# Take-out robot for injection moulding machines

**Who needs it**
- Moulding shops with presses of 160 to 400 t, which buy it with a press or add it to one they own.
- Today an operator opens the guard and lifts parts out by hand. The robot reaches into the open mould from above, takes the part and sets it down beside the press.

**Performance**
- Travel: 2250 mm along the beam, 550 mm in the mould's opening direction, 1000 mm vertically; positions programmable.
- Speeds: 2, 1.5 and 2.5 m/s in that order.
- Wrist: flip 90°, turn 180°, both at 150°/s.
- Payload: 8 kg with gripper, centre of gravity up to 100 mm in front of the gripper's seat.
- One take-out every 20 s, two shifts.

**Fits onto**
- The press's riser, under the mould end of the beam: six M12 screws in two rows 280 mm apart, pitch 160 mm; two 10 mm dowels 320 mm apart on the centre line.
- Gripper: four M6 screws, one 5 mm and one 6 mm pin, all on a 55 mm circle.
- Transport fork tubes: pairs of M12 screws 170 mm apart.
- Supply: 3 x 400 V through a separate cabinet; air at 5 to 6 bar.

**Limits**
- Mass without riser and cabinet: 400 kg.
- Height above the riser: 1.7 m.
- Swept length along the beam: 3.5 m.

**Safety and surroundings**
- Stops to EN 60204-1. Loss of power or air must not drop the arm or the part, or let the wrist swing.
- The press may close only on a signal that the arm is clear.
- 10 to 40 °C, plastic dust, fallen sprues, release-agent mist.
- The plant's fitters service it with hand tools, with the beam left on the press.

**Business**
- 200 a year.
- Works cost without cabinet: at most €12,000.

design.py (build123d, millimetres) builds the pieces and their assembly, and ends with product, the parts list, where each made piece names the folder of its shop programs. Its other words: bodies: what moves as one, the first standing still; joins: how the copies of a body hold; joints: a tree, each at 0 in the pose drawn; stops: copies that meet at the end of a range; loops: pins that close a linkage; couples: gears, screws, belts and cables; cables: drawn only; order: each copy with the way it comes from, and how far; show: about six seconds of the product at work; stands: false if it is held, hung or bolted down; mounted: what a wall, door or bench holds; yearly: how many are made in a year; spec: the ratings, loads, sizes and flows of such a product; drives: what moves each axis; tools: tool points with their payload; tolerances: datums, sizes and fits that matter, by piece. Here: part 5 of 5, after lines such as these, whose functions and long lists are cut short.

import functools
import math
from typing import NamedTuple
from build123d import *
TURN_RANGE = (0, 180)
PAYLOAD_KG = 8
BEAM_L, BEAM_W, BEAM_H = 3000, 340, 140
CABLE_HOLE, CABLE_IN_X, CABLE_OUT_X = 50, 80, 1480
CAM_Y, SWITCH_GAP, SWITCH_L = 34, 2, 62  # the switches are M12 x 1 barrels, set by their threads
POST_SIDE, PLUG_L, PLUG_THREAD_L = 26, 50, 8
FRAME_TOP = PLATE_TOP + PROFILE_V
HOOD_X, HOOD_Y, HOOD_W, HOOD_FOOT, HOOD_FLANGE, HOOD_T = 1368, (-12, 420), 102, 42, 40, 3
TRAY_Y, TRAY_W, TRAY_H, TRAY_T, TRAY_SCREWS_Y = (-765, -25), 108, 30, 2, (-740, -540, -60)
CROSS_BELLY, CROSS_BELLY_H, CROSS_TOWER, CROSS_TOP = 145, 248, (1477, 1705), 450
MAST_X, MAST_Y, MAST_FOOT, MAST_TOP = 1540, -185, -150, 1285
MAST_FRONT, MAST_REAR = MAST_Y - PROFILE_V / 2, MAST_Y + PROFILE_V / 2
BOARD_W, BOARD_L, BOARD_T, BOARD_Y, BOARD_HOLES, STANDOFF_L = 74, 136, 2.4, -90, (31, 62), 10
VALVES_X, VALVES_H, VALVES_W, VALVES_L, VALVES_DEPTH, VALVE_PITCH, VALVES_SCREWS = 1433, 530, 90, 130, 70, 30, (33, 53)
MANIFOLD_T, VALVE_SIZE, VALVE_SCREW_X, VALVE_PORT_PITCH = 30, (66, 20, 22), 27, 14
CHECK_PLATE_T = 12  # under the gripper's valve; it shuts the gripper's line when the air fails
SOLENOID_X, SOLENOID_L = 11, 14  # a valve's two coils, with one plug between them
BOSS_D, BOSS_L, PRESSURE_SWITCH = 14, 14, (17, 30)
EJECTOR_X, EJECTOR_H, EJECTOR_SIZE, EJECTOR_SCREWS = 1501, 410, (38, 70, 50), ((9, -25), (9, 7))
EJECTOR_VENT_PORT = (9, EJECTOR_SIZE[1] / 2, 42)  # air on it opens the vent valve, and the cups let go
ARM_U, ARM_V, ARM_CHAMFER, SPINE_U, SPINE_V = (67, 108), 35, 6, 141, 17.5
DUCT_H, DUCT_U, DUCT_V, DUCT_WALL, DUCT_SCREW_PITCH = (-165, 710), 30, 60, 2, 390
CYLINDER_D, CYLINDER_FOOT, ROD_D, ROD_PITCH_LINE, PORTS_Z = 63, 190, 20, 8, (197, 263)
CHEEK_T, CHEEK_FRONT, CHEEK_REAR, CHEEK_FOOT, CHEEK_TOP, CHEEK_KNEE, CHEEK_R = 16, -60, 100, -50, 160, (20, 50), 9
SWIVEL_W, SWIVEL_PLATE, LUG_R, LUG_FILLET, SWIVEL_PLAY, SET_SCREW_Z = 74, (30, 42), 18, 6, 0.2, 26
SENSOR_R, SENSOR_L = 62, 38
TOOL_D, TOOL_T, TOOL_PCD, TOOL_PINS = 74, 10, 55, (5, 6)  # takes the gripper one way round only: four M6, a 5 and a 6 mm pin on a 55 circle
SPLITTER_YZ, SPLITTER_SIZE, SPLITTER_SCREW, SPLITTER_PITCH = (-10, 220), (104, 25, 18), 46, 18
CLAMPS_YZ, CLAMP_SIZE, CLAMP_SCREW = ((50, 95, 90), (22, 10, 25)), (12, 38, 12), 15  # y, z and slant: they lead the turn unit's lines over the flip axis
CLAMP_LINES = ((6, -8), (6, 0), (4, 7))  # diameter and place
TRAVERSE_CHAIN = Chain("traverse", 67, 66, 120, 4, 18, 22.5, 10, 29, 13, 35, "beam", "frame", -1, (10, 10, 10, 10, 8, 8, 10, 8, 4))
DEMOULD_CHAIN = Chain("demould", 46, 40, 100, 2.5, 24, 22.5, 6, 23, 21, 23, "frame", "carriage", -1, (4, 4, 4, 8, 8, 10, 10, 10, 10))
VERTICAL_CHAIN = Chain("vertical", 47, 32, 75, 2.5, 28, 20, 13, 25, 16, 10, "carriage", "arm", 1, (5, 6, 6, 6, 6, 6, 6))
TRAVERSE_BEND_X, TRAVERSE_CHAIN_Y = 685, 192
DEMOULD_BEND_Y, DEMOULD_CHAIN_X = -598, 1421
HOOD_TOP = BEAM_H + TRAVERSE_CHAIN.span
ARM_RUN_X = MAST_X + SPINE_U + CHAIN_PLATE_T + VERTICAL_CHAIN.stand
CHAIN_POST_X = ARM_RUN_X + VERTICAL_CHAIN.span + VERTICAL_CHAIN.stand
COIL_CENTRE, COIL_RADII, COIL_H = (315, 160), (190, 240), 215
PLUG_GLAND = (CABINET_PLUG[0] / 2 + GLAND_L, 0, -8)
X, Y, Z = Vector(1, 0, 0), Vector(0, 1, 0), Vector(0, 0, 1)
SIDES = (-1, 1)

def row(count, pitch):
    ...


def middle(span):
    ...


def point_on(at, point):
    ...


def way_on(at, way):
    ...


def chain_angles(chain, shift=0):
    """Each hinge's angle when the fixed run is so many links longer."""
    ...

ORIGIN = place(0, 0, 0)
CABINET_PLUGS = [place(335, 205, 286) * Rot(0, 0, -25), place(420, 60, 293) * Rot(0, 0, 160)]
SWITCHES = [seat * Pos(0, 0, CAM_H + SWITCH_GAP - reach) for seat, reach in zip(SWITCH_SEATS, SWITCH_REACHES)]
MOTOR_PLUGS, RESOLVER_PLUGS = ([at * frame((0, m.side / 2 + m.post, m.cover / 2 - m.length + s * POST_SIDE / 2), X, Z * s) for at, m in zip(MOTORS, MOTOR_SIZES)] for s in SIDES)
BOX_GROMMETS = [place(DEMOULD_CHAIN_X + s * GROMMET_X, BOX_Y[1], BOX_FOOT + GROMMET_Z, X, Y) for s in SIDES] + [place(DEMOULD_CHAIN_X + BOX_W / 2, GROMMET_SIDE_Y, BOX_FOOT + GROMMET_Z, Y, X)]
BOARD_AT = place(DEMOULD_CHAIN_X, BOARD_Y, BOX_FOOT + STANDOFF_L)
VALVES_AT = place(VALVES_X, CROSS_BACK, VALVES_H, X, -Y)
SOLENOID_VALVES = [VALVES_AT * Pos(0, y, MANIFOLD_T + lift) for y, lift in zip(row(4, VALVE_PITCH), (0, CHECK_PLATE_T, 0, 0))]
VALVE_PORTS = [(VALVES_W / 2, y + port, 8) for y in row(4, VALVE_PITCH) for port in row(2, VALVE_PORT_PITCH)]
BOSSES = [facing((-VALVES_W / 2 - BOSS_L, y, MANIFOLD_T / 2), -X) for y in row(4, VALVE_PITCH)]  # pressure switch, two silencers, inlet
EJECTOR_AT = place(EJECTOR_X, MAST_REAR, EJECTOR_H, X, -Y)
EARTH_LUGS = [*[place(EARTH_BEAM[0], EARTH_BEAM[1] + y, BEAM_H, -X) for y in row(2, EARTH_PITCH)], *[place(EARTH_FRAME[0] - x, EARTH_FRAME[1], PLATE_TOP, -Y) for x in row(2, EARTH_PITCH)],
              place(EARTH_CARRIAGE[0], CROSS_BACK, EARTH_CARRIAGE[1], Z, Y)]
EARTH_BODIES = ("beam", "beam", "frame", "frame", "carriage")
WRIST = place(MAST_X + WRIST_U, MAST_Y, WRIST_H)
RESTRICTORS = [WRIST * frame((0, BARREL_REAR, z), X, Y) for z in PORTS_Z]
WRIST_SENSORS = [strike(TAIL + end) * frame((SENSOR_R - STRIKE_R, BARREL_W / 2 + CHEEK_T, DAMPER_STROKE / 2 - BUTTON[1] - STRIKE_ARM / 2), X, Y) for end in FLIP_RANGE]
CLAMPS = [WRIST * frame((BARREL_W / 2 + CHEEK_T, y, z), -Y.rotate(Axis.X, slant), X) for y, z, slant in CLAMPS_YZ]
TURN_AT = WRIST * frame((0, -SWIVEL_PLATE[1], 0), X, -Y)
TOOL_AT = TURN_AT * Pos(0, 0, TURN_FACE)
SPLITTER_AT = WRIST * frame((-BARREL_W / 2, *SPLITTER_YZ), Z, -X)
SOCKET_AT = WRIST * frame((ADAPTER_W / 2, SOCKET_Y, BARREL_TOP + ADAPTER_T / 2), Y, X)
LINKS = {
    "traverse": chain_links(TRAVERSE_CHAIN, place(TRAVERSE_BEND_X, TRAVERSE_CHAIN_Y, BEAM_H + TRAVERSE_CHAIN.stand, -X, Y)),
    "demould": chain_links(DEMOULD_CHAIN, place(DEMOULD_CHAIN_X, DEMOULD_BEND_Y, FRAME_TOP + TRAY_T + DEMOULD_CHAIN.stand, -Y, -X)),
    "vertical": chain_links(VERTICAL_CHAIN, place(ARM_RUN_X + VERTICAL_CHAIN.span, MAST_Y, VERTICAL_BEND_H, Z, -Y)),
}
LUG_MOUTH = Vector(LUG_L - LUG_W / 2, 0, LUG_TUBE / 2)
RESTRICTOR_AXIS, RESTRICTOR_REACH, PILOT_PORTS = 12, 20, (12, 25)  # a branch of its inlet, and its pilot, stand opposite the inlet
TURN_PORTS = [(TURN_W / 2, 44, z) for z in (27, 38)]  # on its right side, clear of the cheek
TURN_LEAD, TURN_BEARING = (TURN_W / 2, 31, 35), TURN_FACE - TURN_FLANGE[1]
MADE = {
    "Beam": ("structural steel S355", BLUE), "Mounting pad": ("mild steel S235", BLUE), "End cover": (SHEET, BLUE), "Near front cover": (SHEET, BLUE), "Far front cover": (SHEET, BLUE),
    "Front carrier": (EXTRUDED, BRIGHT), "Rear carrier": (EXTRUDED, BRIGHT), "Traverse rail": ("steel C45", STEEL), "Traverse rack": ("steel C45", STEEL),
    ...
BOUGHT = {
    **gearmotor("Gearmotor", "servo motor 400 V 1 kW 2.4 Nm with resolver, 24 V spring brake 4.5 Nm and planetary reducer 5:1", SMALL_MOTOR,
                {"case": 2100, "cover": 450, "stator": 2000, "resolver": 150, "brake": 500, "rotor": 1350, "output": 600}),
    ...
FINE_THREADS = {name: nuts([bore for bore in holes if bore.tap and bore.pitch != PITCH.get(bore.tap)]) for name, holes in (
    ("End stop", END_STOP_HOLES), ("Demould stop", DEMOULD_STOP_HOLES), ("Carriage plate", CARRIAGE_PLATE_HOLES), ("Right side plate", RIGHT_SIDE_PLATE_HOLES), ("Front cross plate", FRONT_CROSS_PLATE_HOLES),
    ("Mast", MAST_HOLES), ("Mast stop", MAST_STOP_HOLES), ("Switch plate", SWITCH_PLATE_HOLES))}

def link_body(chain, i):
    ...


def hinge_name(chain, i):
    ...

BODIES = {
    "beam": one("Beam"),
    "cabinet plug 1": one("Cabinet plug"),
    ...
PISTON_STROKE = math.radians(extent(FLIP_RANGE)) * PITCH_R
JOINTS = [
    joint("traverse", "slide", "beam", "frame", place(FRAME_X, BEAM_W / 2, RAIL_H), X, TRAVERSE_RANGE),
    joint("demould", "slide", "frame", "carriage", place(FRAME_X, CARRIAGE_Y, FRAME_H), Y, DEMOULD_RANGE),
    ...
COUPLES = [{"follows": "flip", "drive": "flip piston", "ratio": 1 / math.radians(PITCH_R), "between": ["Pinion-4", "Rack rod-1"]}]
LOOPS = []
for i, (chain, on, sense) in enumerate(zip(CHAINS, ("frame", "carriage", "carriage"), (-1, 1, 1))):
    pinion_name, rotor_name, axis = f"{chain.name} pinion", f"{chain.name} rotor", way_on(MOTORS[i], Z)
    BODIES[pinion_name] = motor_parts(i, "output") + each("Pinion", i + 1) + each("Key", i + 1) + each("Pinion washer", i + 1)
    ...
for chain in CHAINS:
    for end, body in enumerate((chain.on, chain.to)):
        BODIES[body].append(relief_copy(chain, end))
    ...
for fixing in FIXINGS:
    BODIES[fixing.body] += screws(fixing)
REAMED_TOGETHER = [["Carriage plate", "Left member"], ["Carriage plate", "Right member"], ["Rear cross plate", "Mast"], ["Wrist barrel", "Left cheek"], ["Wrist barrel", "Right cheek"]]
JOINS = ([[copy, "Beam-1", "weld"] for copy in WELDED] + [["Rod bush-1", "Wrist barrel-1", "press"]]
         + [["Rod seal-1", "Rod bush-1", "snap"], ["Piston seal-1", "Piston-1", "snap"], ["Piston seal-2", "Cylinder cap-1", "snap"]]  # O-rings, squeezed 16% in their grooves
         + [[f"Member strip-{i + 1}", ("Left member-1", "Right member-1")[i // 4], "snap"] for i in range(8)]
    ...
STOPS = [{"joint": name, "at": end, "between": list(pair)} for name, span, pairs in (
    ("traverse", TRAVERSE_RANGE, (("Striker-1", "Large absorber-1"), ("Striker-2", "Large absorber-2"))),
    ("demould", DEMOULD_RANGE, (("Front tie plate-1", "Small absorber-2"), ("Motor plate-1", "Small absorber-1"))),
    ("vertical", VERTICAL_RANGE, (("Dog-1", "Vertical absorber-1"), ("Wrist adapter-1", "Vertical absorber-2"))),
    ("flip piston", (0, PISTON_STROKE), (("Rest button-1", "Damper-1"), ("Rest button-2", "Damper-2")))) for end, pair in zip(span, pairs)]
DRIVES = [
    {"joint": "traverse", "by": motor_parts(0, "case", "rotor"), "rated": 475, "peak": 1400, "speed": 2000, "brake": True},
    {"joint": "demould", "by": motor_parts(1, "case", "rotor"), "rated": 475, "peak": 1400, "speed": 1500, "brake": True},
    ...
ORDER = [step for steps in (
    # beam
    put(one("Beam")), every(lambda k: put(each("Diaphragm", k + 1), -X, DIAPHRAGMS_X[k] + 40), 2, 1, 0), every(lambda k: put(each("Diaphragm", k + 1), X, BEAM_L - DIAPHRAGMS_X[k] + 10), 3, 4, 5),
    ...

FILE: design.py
# ---------------------------------------------------------------- cables and tubes
# Supply, all from the cabinet (3 x 400 V, left out), through the two rectangular plugs, which don't fit each other's sockets:
#   motor rails, cabinet plug (15 poles and earth): one drive each for traverse and demould (400 V, 2.3 A, peak 7 A) and vertical (4.5 A, peak 9 A), on 4 x 1.5 mm2 with earth and screen;
#     each motor cable also has its brake's pair (24 V, 0.5 A; vertical 0.8 A), from that drive's brake output.
#   resolvers, signal plug (18 poles): three screened pairs each, to the feedback input of the same drive.
#   24 V rail, signal plug (24 poles): 2 A from the cabinet's supply, on the signal cable (25 x 0.25 mm2) to J1 and J2 of the distribution board, fused there at 1 A.
#     Outputs 1 to 8 reach the two coils (63 mA each) of the flip, turn, gripper and vacuum valves by J3 and a three-core lead to each valve.
#     Inputs 1 to 8 come by J5 to J12 from the switches: traverse slow-down, outside-mould, demould rear, demould front, vertical slow-down, arm-up, vacuum and air pressure.
#     Inputs 9 to 14 come by J4, an eight-core cable and the splitter from the flip's two sensors, the turn unit's two, and the gripper's two on the tool socket.
#     The press may close only while arm-up or outside-mould is made.
#   earth, cabinet plug: a 4 mm2 lead to the beam, another from there to the frame, a third on to the carriage, each end on a screw of its own; the arm carries 24 V only.
#   air: 6 bar from the press's filter-regulator with its lockable shut-off and soft start, on the pale hose to the manifold. Under 4.5 bar the pressure switch stops the robot.
#     The vacuum valve feeds either the ejector or the pilot of its vent valve; without air both stay shut, and the cups hold. The check plate keeps the air in the gripper's line.
# Every line is gripped in a rubber block at both ends of each chain. The cabinet's breakers protect the drives and the 24 V supply. There is no fan.
# The stop buttons on cabinet and pendant act by category 1 of EN 60204-1: the drives brake at peak torque into their resistor, and after 0.3 s the stop relay opens their contactor
# and drops the three brakes. The valves' outputs are cut at once: the flip's valve vents and its check valves lock the piston, the turn's valve shuts, gripper and vacuum stay as they are.
GREY, SHEATH, HOSE, TUBE = "#7b7f88 plastic", "black rubber", "#c4c8bc plastic", "#3a3d42 plastic"
BUNDLE = ((0, -15.5), (12, -9.7), (-12, -9.7), (0, 0), (15, 3.4), (-15, 3.4), (6.7, 14), (-6.7, 14), (19.2, -4.5))  # nine lines in a grommet of the beam
VALVE_LEADS = ((1, 11), (-3, 10), (-7, 8), (-10, 4))  # in their grommet
UNDER_THE_BEAM = (((CABLE_IN_X, BEAM_W / 2, -8), Z), ((125, 70, -88), (-0.6, 0.8, 0)), ((250, -30, -45), (-0.85, 0.2, -0.5)), ((410, -48, 90), (-0.5, 0, -0.85)), ((470, -25, 205), (-0.2, -0.7, -0.7)))
BOARD_TERMINALS = {"J1": (0, -58), "J2": (-26, -30), "J3": (-26, 22), "J4": (0, 58), **{f"J{i + 5}": (26, y) for i, y in enumerate(row(8, 12.5))}}


def via(body, x, y, h, way):
    return via_at(body, ORIGIN, (x, y, h), way)


def via_at(body, at, point, way):
    return [[body, [round(v, 1) for v in point_on(at, point)], [round(v, 3) for v in way_on(at, Vector(way)).normalized()]]]


def backward(points):
    return [[body, point, [-v for v in way]] for body, point, way in points[::-1]]


def bundled(body, spots, offset):
    """One line's points in a bundle whose middle runs through the spots."""
    side, points = Y, []
    for point, way in spots:
        way = Vector(way).normalized()
        side = (side - way * side.dot(way)).normalized()
        points += via(body, *(Vector(point) + side.cross(way) * offset[0] + side * offset[1]), way)
    return points


def in_chain(chain, line):
    last, across = chain.links - 1, chain.lanes[line]
    points = [via_at(link_body(chain, i), at, (chain.pitch / 2, 0, across), X) for i, at in enumerate(LINKS[chain.name])]
    ends = [via_at(link_body(chain, i), LINKS[chain.name][i], (x, 0, across), X) for i, x in ((0, -chain.high / 2), (last, chain.pitch + chain.high / 2))]
    return [point for some in (ends[0], *points, ends[1]) for point in some]


def coiled(k, plug):
    """From a cabinet plug twice round the coil that lies on the beam."""
    gland = Vector(PLUG_GLAND) + Vector(0, *BUNDLE[k][::-1]) * 0.6
    points, angles = via_at(f"cabinet plug {plug + 1}", CABINET_PLUGS[plug], gland, X), range((-45, 135)[plug], -721, -45)
    for i, angle in enumerate(angles):
        share, a = i / (len(angles) - 1), math.radians(angle)
        inward = 8 * (k % 4) + 36 * (1 - share) + 5 * math.sin(2 * a + k)
        rx, ry = (r - inward for r in COIL_RADII)
        points += via("beam", COIL_CENTRE[0] + rx * math.cos(a), COIL_CENTRE[1] + ry * math.sin(a), COIL_H + 11 * (k // 4 % 2) + 5 * (k % 4) + 24 * (1 - share), (rx * math.sin(a), -ry * math.cos(a), 0))
    return points + bundled("beam", UNDER_THE_BEAM, BUNDLE[k])[:0:-1]


def along_the_beam(k):
    """Up into the tube, along it, and out at the top."""
    inside = [((CABLE_IN_X, BEAM_W / 2, h), Z) for h in (-8, 14)] + [((CABLE_IN_X + 56, BEAM_W / 2, BEAM_H / 2), X), ((CABLE_OUT_X - 56, TRAVERSE_CHAIN_Y, BEAM_H / 2 - 5), X)]
    inside += [((CABLE_OUT_X, TRAVERSE_CHAIN_Y, h), Z) for h in (BEAM_H - 18, BEAM_H + 2)]
    return bundled("beam", inside, BUNDLE[k])


def from_cabinet(k, plug):
    return coiled(k, plug) + along_the_beam(k) + in_chain(TRAVERSE_CHAIN, k)


def under_the_hood(lane):
    """Along the hood and the tray, and through the demould chain; lanes count from its left side."""
    across = -DEMOULD_CHAIN.lanes[-1 - lane]
    mouth = via("frame", HOOD_X + HOOD_FLANGE + 12 + 12 * (lane // 2), HOOD_Y[0] + 5, FRAME_TOP + 24 + 13 * (lane % 2), -Y)
    return mouth + via("frame", DEMOULD_CHAIN_X + across, TRAY_Y[1] - 150, FRAME_TOP + TRAY_T + DEMOULD_CHAIN.stand, -Y) + in_chain(DEMOULD_CHAIN, -1 - lane)


def to_the_carriage(k, lane):
    y = TRAVERSE_CHAIN_Y + TRAVERSE_CHAIN.lanes[k]
    return via("frame", HOOD_X + HOOD_W + 50, y - 15, HOOD_TOP - 20, (0, -0.4, -1)) + under_the_hood(lane)


def through_grommet(i, x, y):
    return via_at("carriage", BOX_GROMMETS[i], (x, y, -10), Z) + via_at("carriage", BOX_GROMMETS[i], (x, y, 8), Z)


def into_plug(at, body):
    return via_at(body, at, Z * PLUG_L, -Z)


def onto_board(terminal):
    return via_at("carriage", BOARD_AT, (*BOARD_TERMINALS[terminal], BOARD_T + 1), -Z)


def off_board(terminal, grommet, x, y):
    return backward(onto_board(terminal)) + through_grommet(grommet, x, y)


def out_of_switch(i, body):
    return via_at(body, SWITCHES[i], Z * SWITCH_L, Z)


def from_valve(port):
    return via_at("carriage", VALVES_AT, Vector(VALVE_PORTS[port]) + X * 10, X)


def to_the_wrist(lane):
    """Behind the mast, along the outrigger, through the vertical chain and down the duct."""
    across, h = -VERTICAL_CHAIN.lanes[-1 - lane], CROSS_TOP + 15 + 8 * lane
    behind = via("carriage", MAST_X + 40, MAST_REAR + 8, h, X) + via("carriage", ARM_RUN_X + 40, MAST_REAR + 8, h - 5, (1, 0, -0.2))
    foot = via("carriage", CHAIN_POST_X - 70, MAST_Y + across, FRAME_TOP + 12, X)
    duct = [point for h in DUCT_H[::-1] for point in via("arm", MAST_X + SPINE_U + DUCT_U / 2, MAST_Y + across, h, -Z)]
    return behind + foot + in_chain(VERTICAL_CHAIN, -1 - lane) + duct


def on_wrist(x, y, z, way, body="arm"):
    return via_at(body, WRIST, (x, y, z), way)


def into_splitter(i):
    return via_at("arm", SPLITTER_AT, (row(5, SPLITTER_PITCH)[i], SPLITTER_SIZE[1] / 2 + 8, SPLITTER_SIZE[2] / 2), -Y)


def into_lug(i):
    return via_at(EARTH_BODIES[i], EARTH_LUGS[i], LUG_MOUTH, -X)


def to_the_turn_unit(line, port):
    """Through both clamps and straight out from the flip axis, so that the flip bends the line but doesn't stretch it."""
    clamped = [point for at in CLAMPS for x in row(2, CLAMP_SIZE[0]) for point in via_at("arm", at, (x, CLAMP_LINES[line][1], CLAMP_SIZE[2] / 2), X)]
    outward = Vector(0, port.Y, port.Z + SWIVEL_PLATE[1]).normalized()
    return clamped + via_at("swivel", TURN_AT, port + (X - outward) * (24 + 6 * line), outward) + via_at("swivel", TURN_AT, port, -X)


def at_pilot(i, port):
    return via_at("arm", RESTRICTORS[i], (-RESTRICTOR_REACH, 0, PILOT_PORTS[port]), X)


def cable(d, finish, *legs):
    return {"d": d, "finish": finish, "through": [point for leg in legs for point in leg]}


CABLES = [
    # traverse motor: power and brake, resolver
    cable(10, GREY, from_cabinet(0, 0), via("frame", 1615, 175, 572, X), into_plug(MOTOR_PLUGS[0], "frame")),
    cable(8, GREY, from_cabinet(7, 1), via("frame", 1565, 225, 445, (0.3, 0, -1)), via("frame", 1635, 188, 338, (1, -0.3, 0)), into_plug(RESOLVER_PLUGS[0], "frame")),
    # demould motor: power and brake, resolver
    cable(10, GREY, from_cabinet(3, 0), to_the_carriage(3, 3), through_grommet(1, 8, 0), via("carriage", 1530, 30, 620, (1, -0.2, -0.4)), via("carriage", 1815, -50, 450, (0.2, 0, -1)), into_plug(MOTOR_PLUGS[1], "carriage")),
    cable(8, GREY, from_cabinet(4, 1), to_the_carriage(4, 4), through_grommet(1, -4, 8), via("carriage", 1490, 30, 560, (0.3, -0.2, -1)), via("carriage", 1550, -45, 425, (0.6, -0.3, -0.7)), into_plug(RESOLVER_PLUGS[1], "carriage")),
    # vertical motor: power and brake, which hangs outside the frame; resolver
    cable(10, GREY, from_cabinet(1, 0), to_the_carriage(1, 0), through_grommet(0, 8, 0), via("carriage", 1350, 25, 620, (-0.6, -0.2, -0.8)), via("carriage", 1330, -170, 494, (-0.2, -0.6, -0.8)),
          via("carriage", 1267, -202, 218, (-0.3, -0.1, -1)), via("carriage", 1175, -212, 95, (-1, 0.1, -0.2)), via("carriage", 1135, -197, 130, Z), via("carriage", 1175, -185, 158, (1, 0, -0.1)), into_plug(MOTOR_PLUGS[2], "carriage")),
    cable(8, GREY, from_cabinet(5, 1), to_the_carriage(5, 5), through_grommet(2, -7, 6), via("carriage", 1515, -175, 600, (0, -0.4, -1)), via("carriage", 1500, -195, 400, -Z),
          via("carriage", 1480, -190, 210, (-0.3, 0, -1)), into_plug(RESOLVER_PLUGS[2], "carriage")),
    # signals and 24 V; air
    cable(10, GREY, from_cabinet(2, 1), to_the_carriage(2, 2), via_at("carriage", BOARD_AT, (BOARD_TERMINALS["J1"][0], BOARD_TERMINALS["J1"][1] - 5, 8), Y)),
    cable(5, GREY, via_at("carriage", BOARD_AT, (0, BOARD_TERMINALS["J1"][1] - 8, 12), (-0.5, 0.5, 0.7)), via_at("carriage", BOARD_AT, (-16, -50, 30), (-0.5, 0.8, 0)),
          via_at("carriage", BOARD_AT, (*BOARD_TERMINALS["J2"], 10), -Z)),
    cable(10, HOSE, via("beam", 250, 372, 272, -X), via("beam", 110, 372, 250, (-0.8, 0, -0.6)), via("beam", 10, 368, 10, (-0.2, -0.1, -1)), via("beam", 0, 285, -150, (0.25, -1, 0)),
          along_the_beam(6), in_chain(TRAVERSE_CHAIN, 6), to_the_carriage(6, 1), through_grommet(0, -6, -6), via("carriage", 1385, 25, 600, (-0.3, -0.3, -1)), via("carriage", 1335, -80, 575, -Y),
          via_at("carriage", VALVES_AT, BOSSES[3].position, X)),
    # earth
    cable(4, GREY, coiled(8, 0), along_the_beam(8), via("beam", 1525, 203, 170, (1, 0.3, -0.2)), into_lug(0)),
    cable(4, GREY, backward(into_lug(1)), via("beam", 1490, 240, 165, (-1, 0, 0.2)), in_chain(TRAVERSE_CHAIN, 8), via("frame", 1525, 252, 440, (0, 0.1, -1)), via("frame", 1521, 275, 275, (0, 0.5, -1)), into_lug(2)),
    cable(4, GREY, backward(into_lug(3)), via("frame", 1490, 260, 300, (-0.1, -0.5, 1)), under_the_hood(8), through_grommet(1, -5, -8), via("carriage", 1500, 15, 600, (0.6, -0.2, -0.8)),
          via("carriage", 1555, -80, 480, (0, -0.3, -1)), into_lug(4)),
    # switches, valves, vacuum and pressure switch
    cable(4, SHEATH, out_of_switch(0, "frame"), via("frame", 1736, 75, 305, Y), via("frame", 1680, 150, 305, -X), via("frame", 1530, 110, 365, (-0.7, -0.6, 0.3)), under_the_hood(6), onto_board("J5")),
    cable(4, SHEATH, out_of_switch(1, "frame"), via("frame", 1670, 295, 310, (-1, -0.2, 0.2)), via("frame", 1500, 215, 385, (-0.4, -0.9, 0.1)), under_the_hood(7), onto_board("J6")),
    cable(4, SHEATH, off_board("J7", 2, 8, 6), via("carriage", 1525, -90, 600, (0.3, 0.2, -1)), via("carriage", 1690, -90, 480, (1, 0, -0.3)), via("carriage", 1740, -128, 400, -Z), backward(out_of_switch(2, "carriage"))),
    cable(4, SHEATH, off_board("J8", 2, 11, -1), via("carriage", 1520, -85, 598, (0.3, 0.2, -1)), via("carriage", 1695, -86, 484, (1, 0, -0.3)), via("carriage", 1746, -128, 400, -Z),
          via("carriage", 1742, -142, 305, (0, -0.4, -1)), backward(out_of_switch(5, "carriage"))),
    cable(4, SHEATH, off_board("J9", 2, 0, 11), via("carriage", 1525, -215, 600, (0, -0.5, -1)), via("carriage", 1530, -275, 440, (0.3, -0.4, -0.9)), via("carriage", 1595, -325, 400, X), backward(out_of_switch(4, "carriage"))),
    cable(4, SHEATH, off_board("J10", 2, 0, -1), via("carriage", 1525, -100, 640, (0.6, 0.8, -0.2)), via("carriage", 1602, -50, 603, X), backward(out_of_switch(3, "carriage"))),
    *[cable(3, SHEATH, off_board("J3", 0, *VALVE_LEADS[i]), via("carriage", 1372 - 4 * i, 15, 590, (-0.2, -0.4, -1)), via("carriage", 1362, -100, 572 - 20 * i, (0, -1, -0.2)),
            via("carriage", 1400, -190 - CHECK_PLATE_T * (i == 2), VALVES_H + row(4, VALVE_PITCH)[3 - i], (1, -0.1, 0)), via_at("carriage", SOLENOID_VALVES[3 - i], (0, 0, VALVE_SIZE[2] + SOLENOID_L), -Z)) for i in range(4)],

    cable(4, SHEATH, off_board("J11", 2, -8, -7), via("carriage", 1508, -150, 590, -Z), via_at("carriage", EJECTOR_AT, (9, EJECTOR_SIZE[1] / 2, 30), -Y)),
    cable(4, SHEATH, off_board("J12", 0, 4, -11), via("carriage", 1378, 10, 580, (-0.3, -0.4, -1)), via("carriage", 1318, -92, 490, (0, -1, -0.2)), via_at("carriage", VALVES_AT * BOSSES[0], Z * PRESSURE_SWITCH[1], -Z)),
    # to the wrist: sensor cable, flip tubes and their crossed pilot tubes, turn tubes, gripper air, vacuum
    cable(5, SHEATH, off_board("J4", 2, 6, -7), via("carriage", 1515, -112, 590, (0.1, 0, -1)), to_the_wrist(6), on_wrist(66, 62, 285, (-0.1, 1, -0.1)), on_wrist(0, 88, 282, -X),
          on_wrist(-50, 54, 262, (0, -1, -0.2)), into_splitter(4)),
    *[cable(6, TUBE, from_valve(7 - i), to_the_wrist(5 - i), on_wrist(68, 55, PORTS_Z[1 - i] + 12, (0, 0.9, -0.4)), via_at("arm", RESTRICTORS[1 - i], (RESTRICTOR_REACH, 0, RESTRICTOR_AXIS), -X)) for i in (0, 1)],
    *[cable(4, TUBE, backward(at_pilot(i, 0)), on_wrist(-46 - 8 * i, 90, middle(PORTS_Z), -Z * SIDES[i]), at_pilot(1 - i, 1)) for i in (0, 1)],
    *[cable(6, TUBE, from_valve(5 - i), to_the_wrist(3 - i), on_wrist(66, 25 - 8 * i, 200, (0, 0.3, -1)), to_the_turn_unit(1 - i, Vector(TURN_PORTS[1 - i]) + X * 10)) for i in (0, 1)],
    cable(6, TUBE, from_valve(3), to_the_wrist(1), via_at("arm", SOCKET_AT, (10, 0, 14), (-0.5, -0.8, 0))),
    cable(6, TUBE, via_at("carriage", EJECTOR_AT, (-8, EJECTOR_SIZE[1] / 2 + 8, 12), Y), to_the_wrist(0), via_at("arm", SOCKET_AT, (10, 4, 17), (-0.2, -1, 0))),
    cable(6, TUBE, from_valve(1), via("carriage", 1515, -135, 492, -Y), via_at("carriage", EJECTOR_AT, (-8, EJECTOR_SIZE[1] / 2 + 8, 36), -Y)),
    cable(6, TUBE, from_valve(0), via("carriage", 1520, -140, 480, (0, -1, -0.3)), via_at("carriage", EJECTOR_AT, Vector(EJECTOR_VENT_PORT) + Y * 8, -Y)),
    # the sensors of flip, turn unit and gripper
    *[cable(3, SHEATH, via_at("arm", at, Z * (SENSOR_L - CHEEK_T), Z), on_wrist(-92, 54 - 10 * i, 90 * i - 15, Z), on_wrist(-60, 52 + 6 * i, 150, (0.2, 0, 1)), into_splitter(i)) for i, at in enumerate(WRIST_SENSORS)],
    cable(4, SHEATH, backward(into_splitter(2)), on_wrist(-46, 55, 208, (0.1, 1, -0.6)), on_wrist(-20, 79, 180, (1, 0.1, -0.2)), on_wrist(36, 80, 175, (1, -0.1, -0.2)), on_wrist(60, 60, 140, (0, -0.2, -1)),
          to_the_turn_unit(2, Vector(TURN_LEAD))),
    cable(4, SHEATH, via_at("arm", SOCKET_AT, (10, -6, 8), X), on_wrist(56, 55, 245, (-0.3, 0.9, -0.4)), on_wrist(25, 77, 232, -X), on_wrist(-28, 77, 232, -X), on_wrist(-47, 50, 237, -Y), into_splitter(3)),
]


def stroke(chain, start, end, seconds):
    """The axis goes from one count of links in its chain's fixed run to another, a link at a time."""
    way, drawn = (1 if end > start else -1), chain_angles(chain)
    moves, inner = [], [i for i in range(chain.links - 1) if i != chain.clasp][1:-1]
    for shift in range(start + way, end + way, way):
        now = chain_angles(chain, shift)
        hinges = {hinge_name(chain, i): now[i] - drawn[i] for i in inner}
        moves.append({"move": {chain.name: chain.sense * shift * 2 * chain.pitch, **hinges}, "seconds": round(seconds / abs(end - start), 2), "steady": True})
    return moves


SHOW = (stroke(TRAVERSE_CHAIN, 0, -7, 0.9) + stroke(DEMOULD_CHAIN, 0, 3, 0.4) + stroke(VERTICAL_CHAIN, 0, -10, 0.8)
        + stroke(DEMOULD_CHAIN, 3, 5, 0.3) + stroke(DEMOULD_CHAIN, 5, 2, 0.4) + stroke(VERTICAL_CHAIN, -10, 0, 0.8)
        + stroke(TRAVERSE_CHAIN, -7, 0, 0.9) + [{"move": {"flip piston": PISTON_STROKE, "turn": TURN_RANGE[1] / 2}, "seconds": 0.6}]
        + stroke(VERTICAL_CHAIN, 0, -4, 0.4) + stroke(VERTICAL_CHAIN, -4, 0, 0.4)
        + [{"move": {"flip piston": 0, "turn": 0}, "seconds": 0.6}] + stroke(DEMOULD_CHAIN, 2, 0, 0.3))

product = {
    "name": "Three-axis take-out robot for injection moulding machines",
    "yearly": 200,
    "pieces": {**{name: {"folder": name.lower().replace(" ", "_"), "material": material, "finish": finish, **({"threads": FINE_THREADS[name]} if name in FINE_THREADS else {})}
                  for name, (material, finish) in MADE.items()}, **BOUGHT},
    "bodies": BODIES,
    "joins": JOINS,
    "joints": JOINTS,
    "stops": STOPS,
    "loops": LOOPS,
    "couples": COUPLES,
    "drives": DRIVES,
    "tools": [{"on": "Tool plate-1", "at": list(point_on(TOOL_AT, Z * TOOL_T)), "payload_kg": PAYLOAD_KG}],
    "cables": CABLES,
    "order": ORDER,
    "tolerances": {"together": REAMED_TOGETHER},
    "show": SHOW,
    "stands": False,
    "mounted": ["Mounting pad-1"],
    "spec": {"grams": 320000,
             "loads": [{"in": "Wrist barrel-1", "bar": 6}]},
}
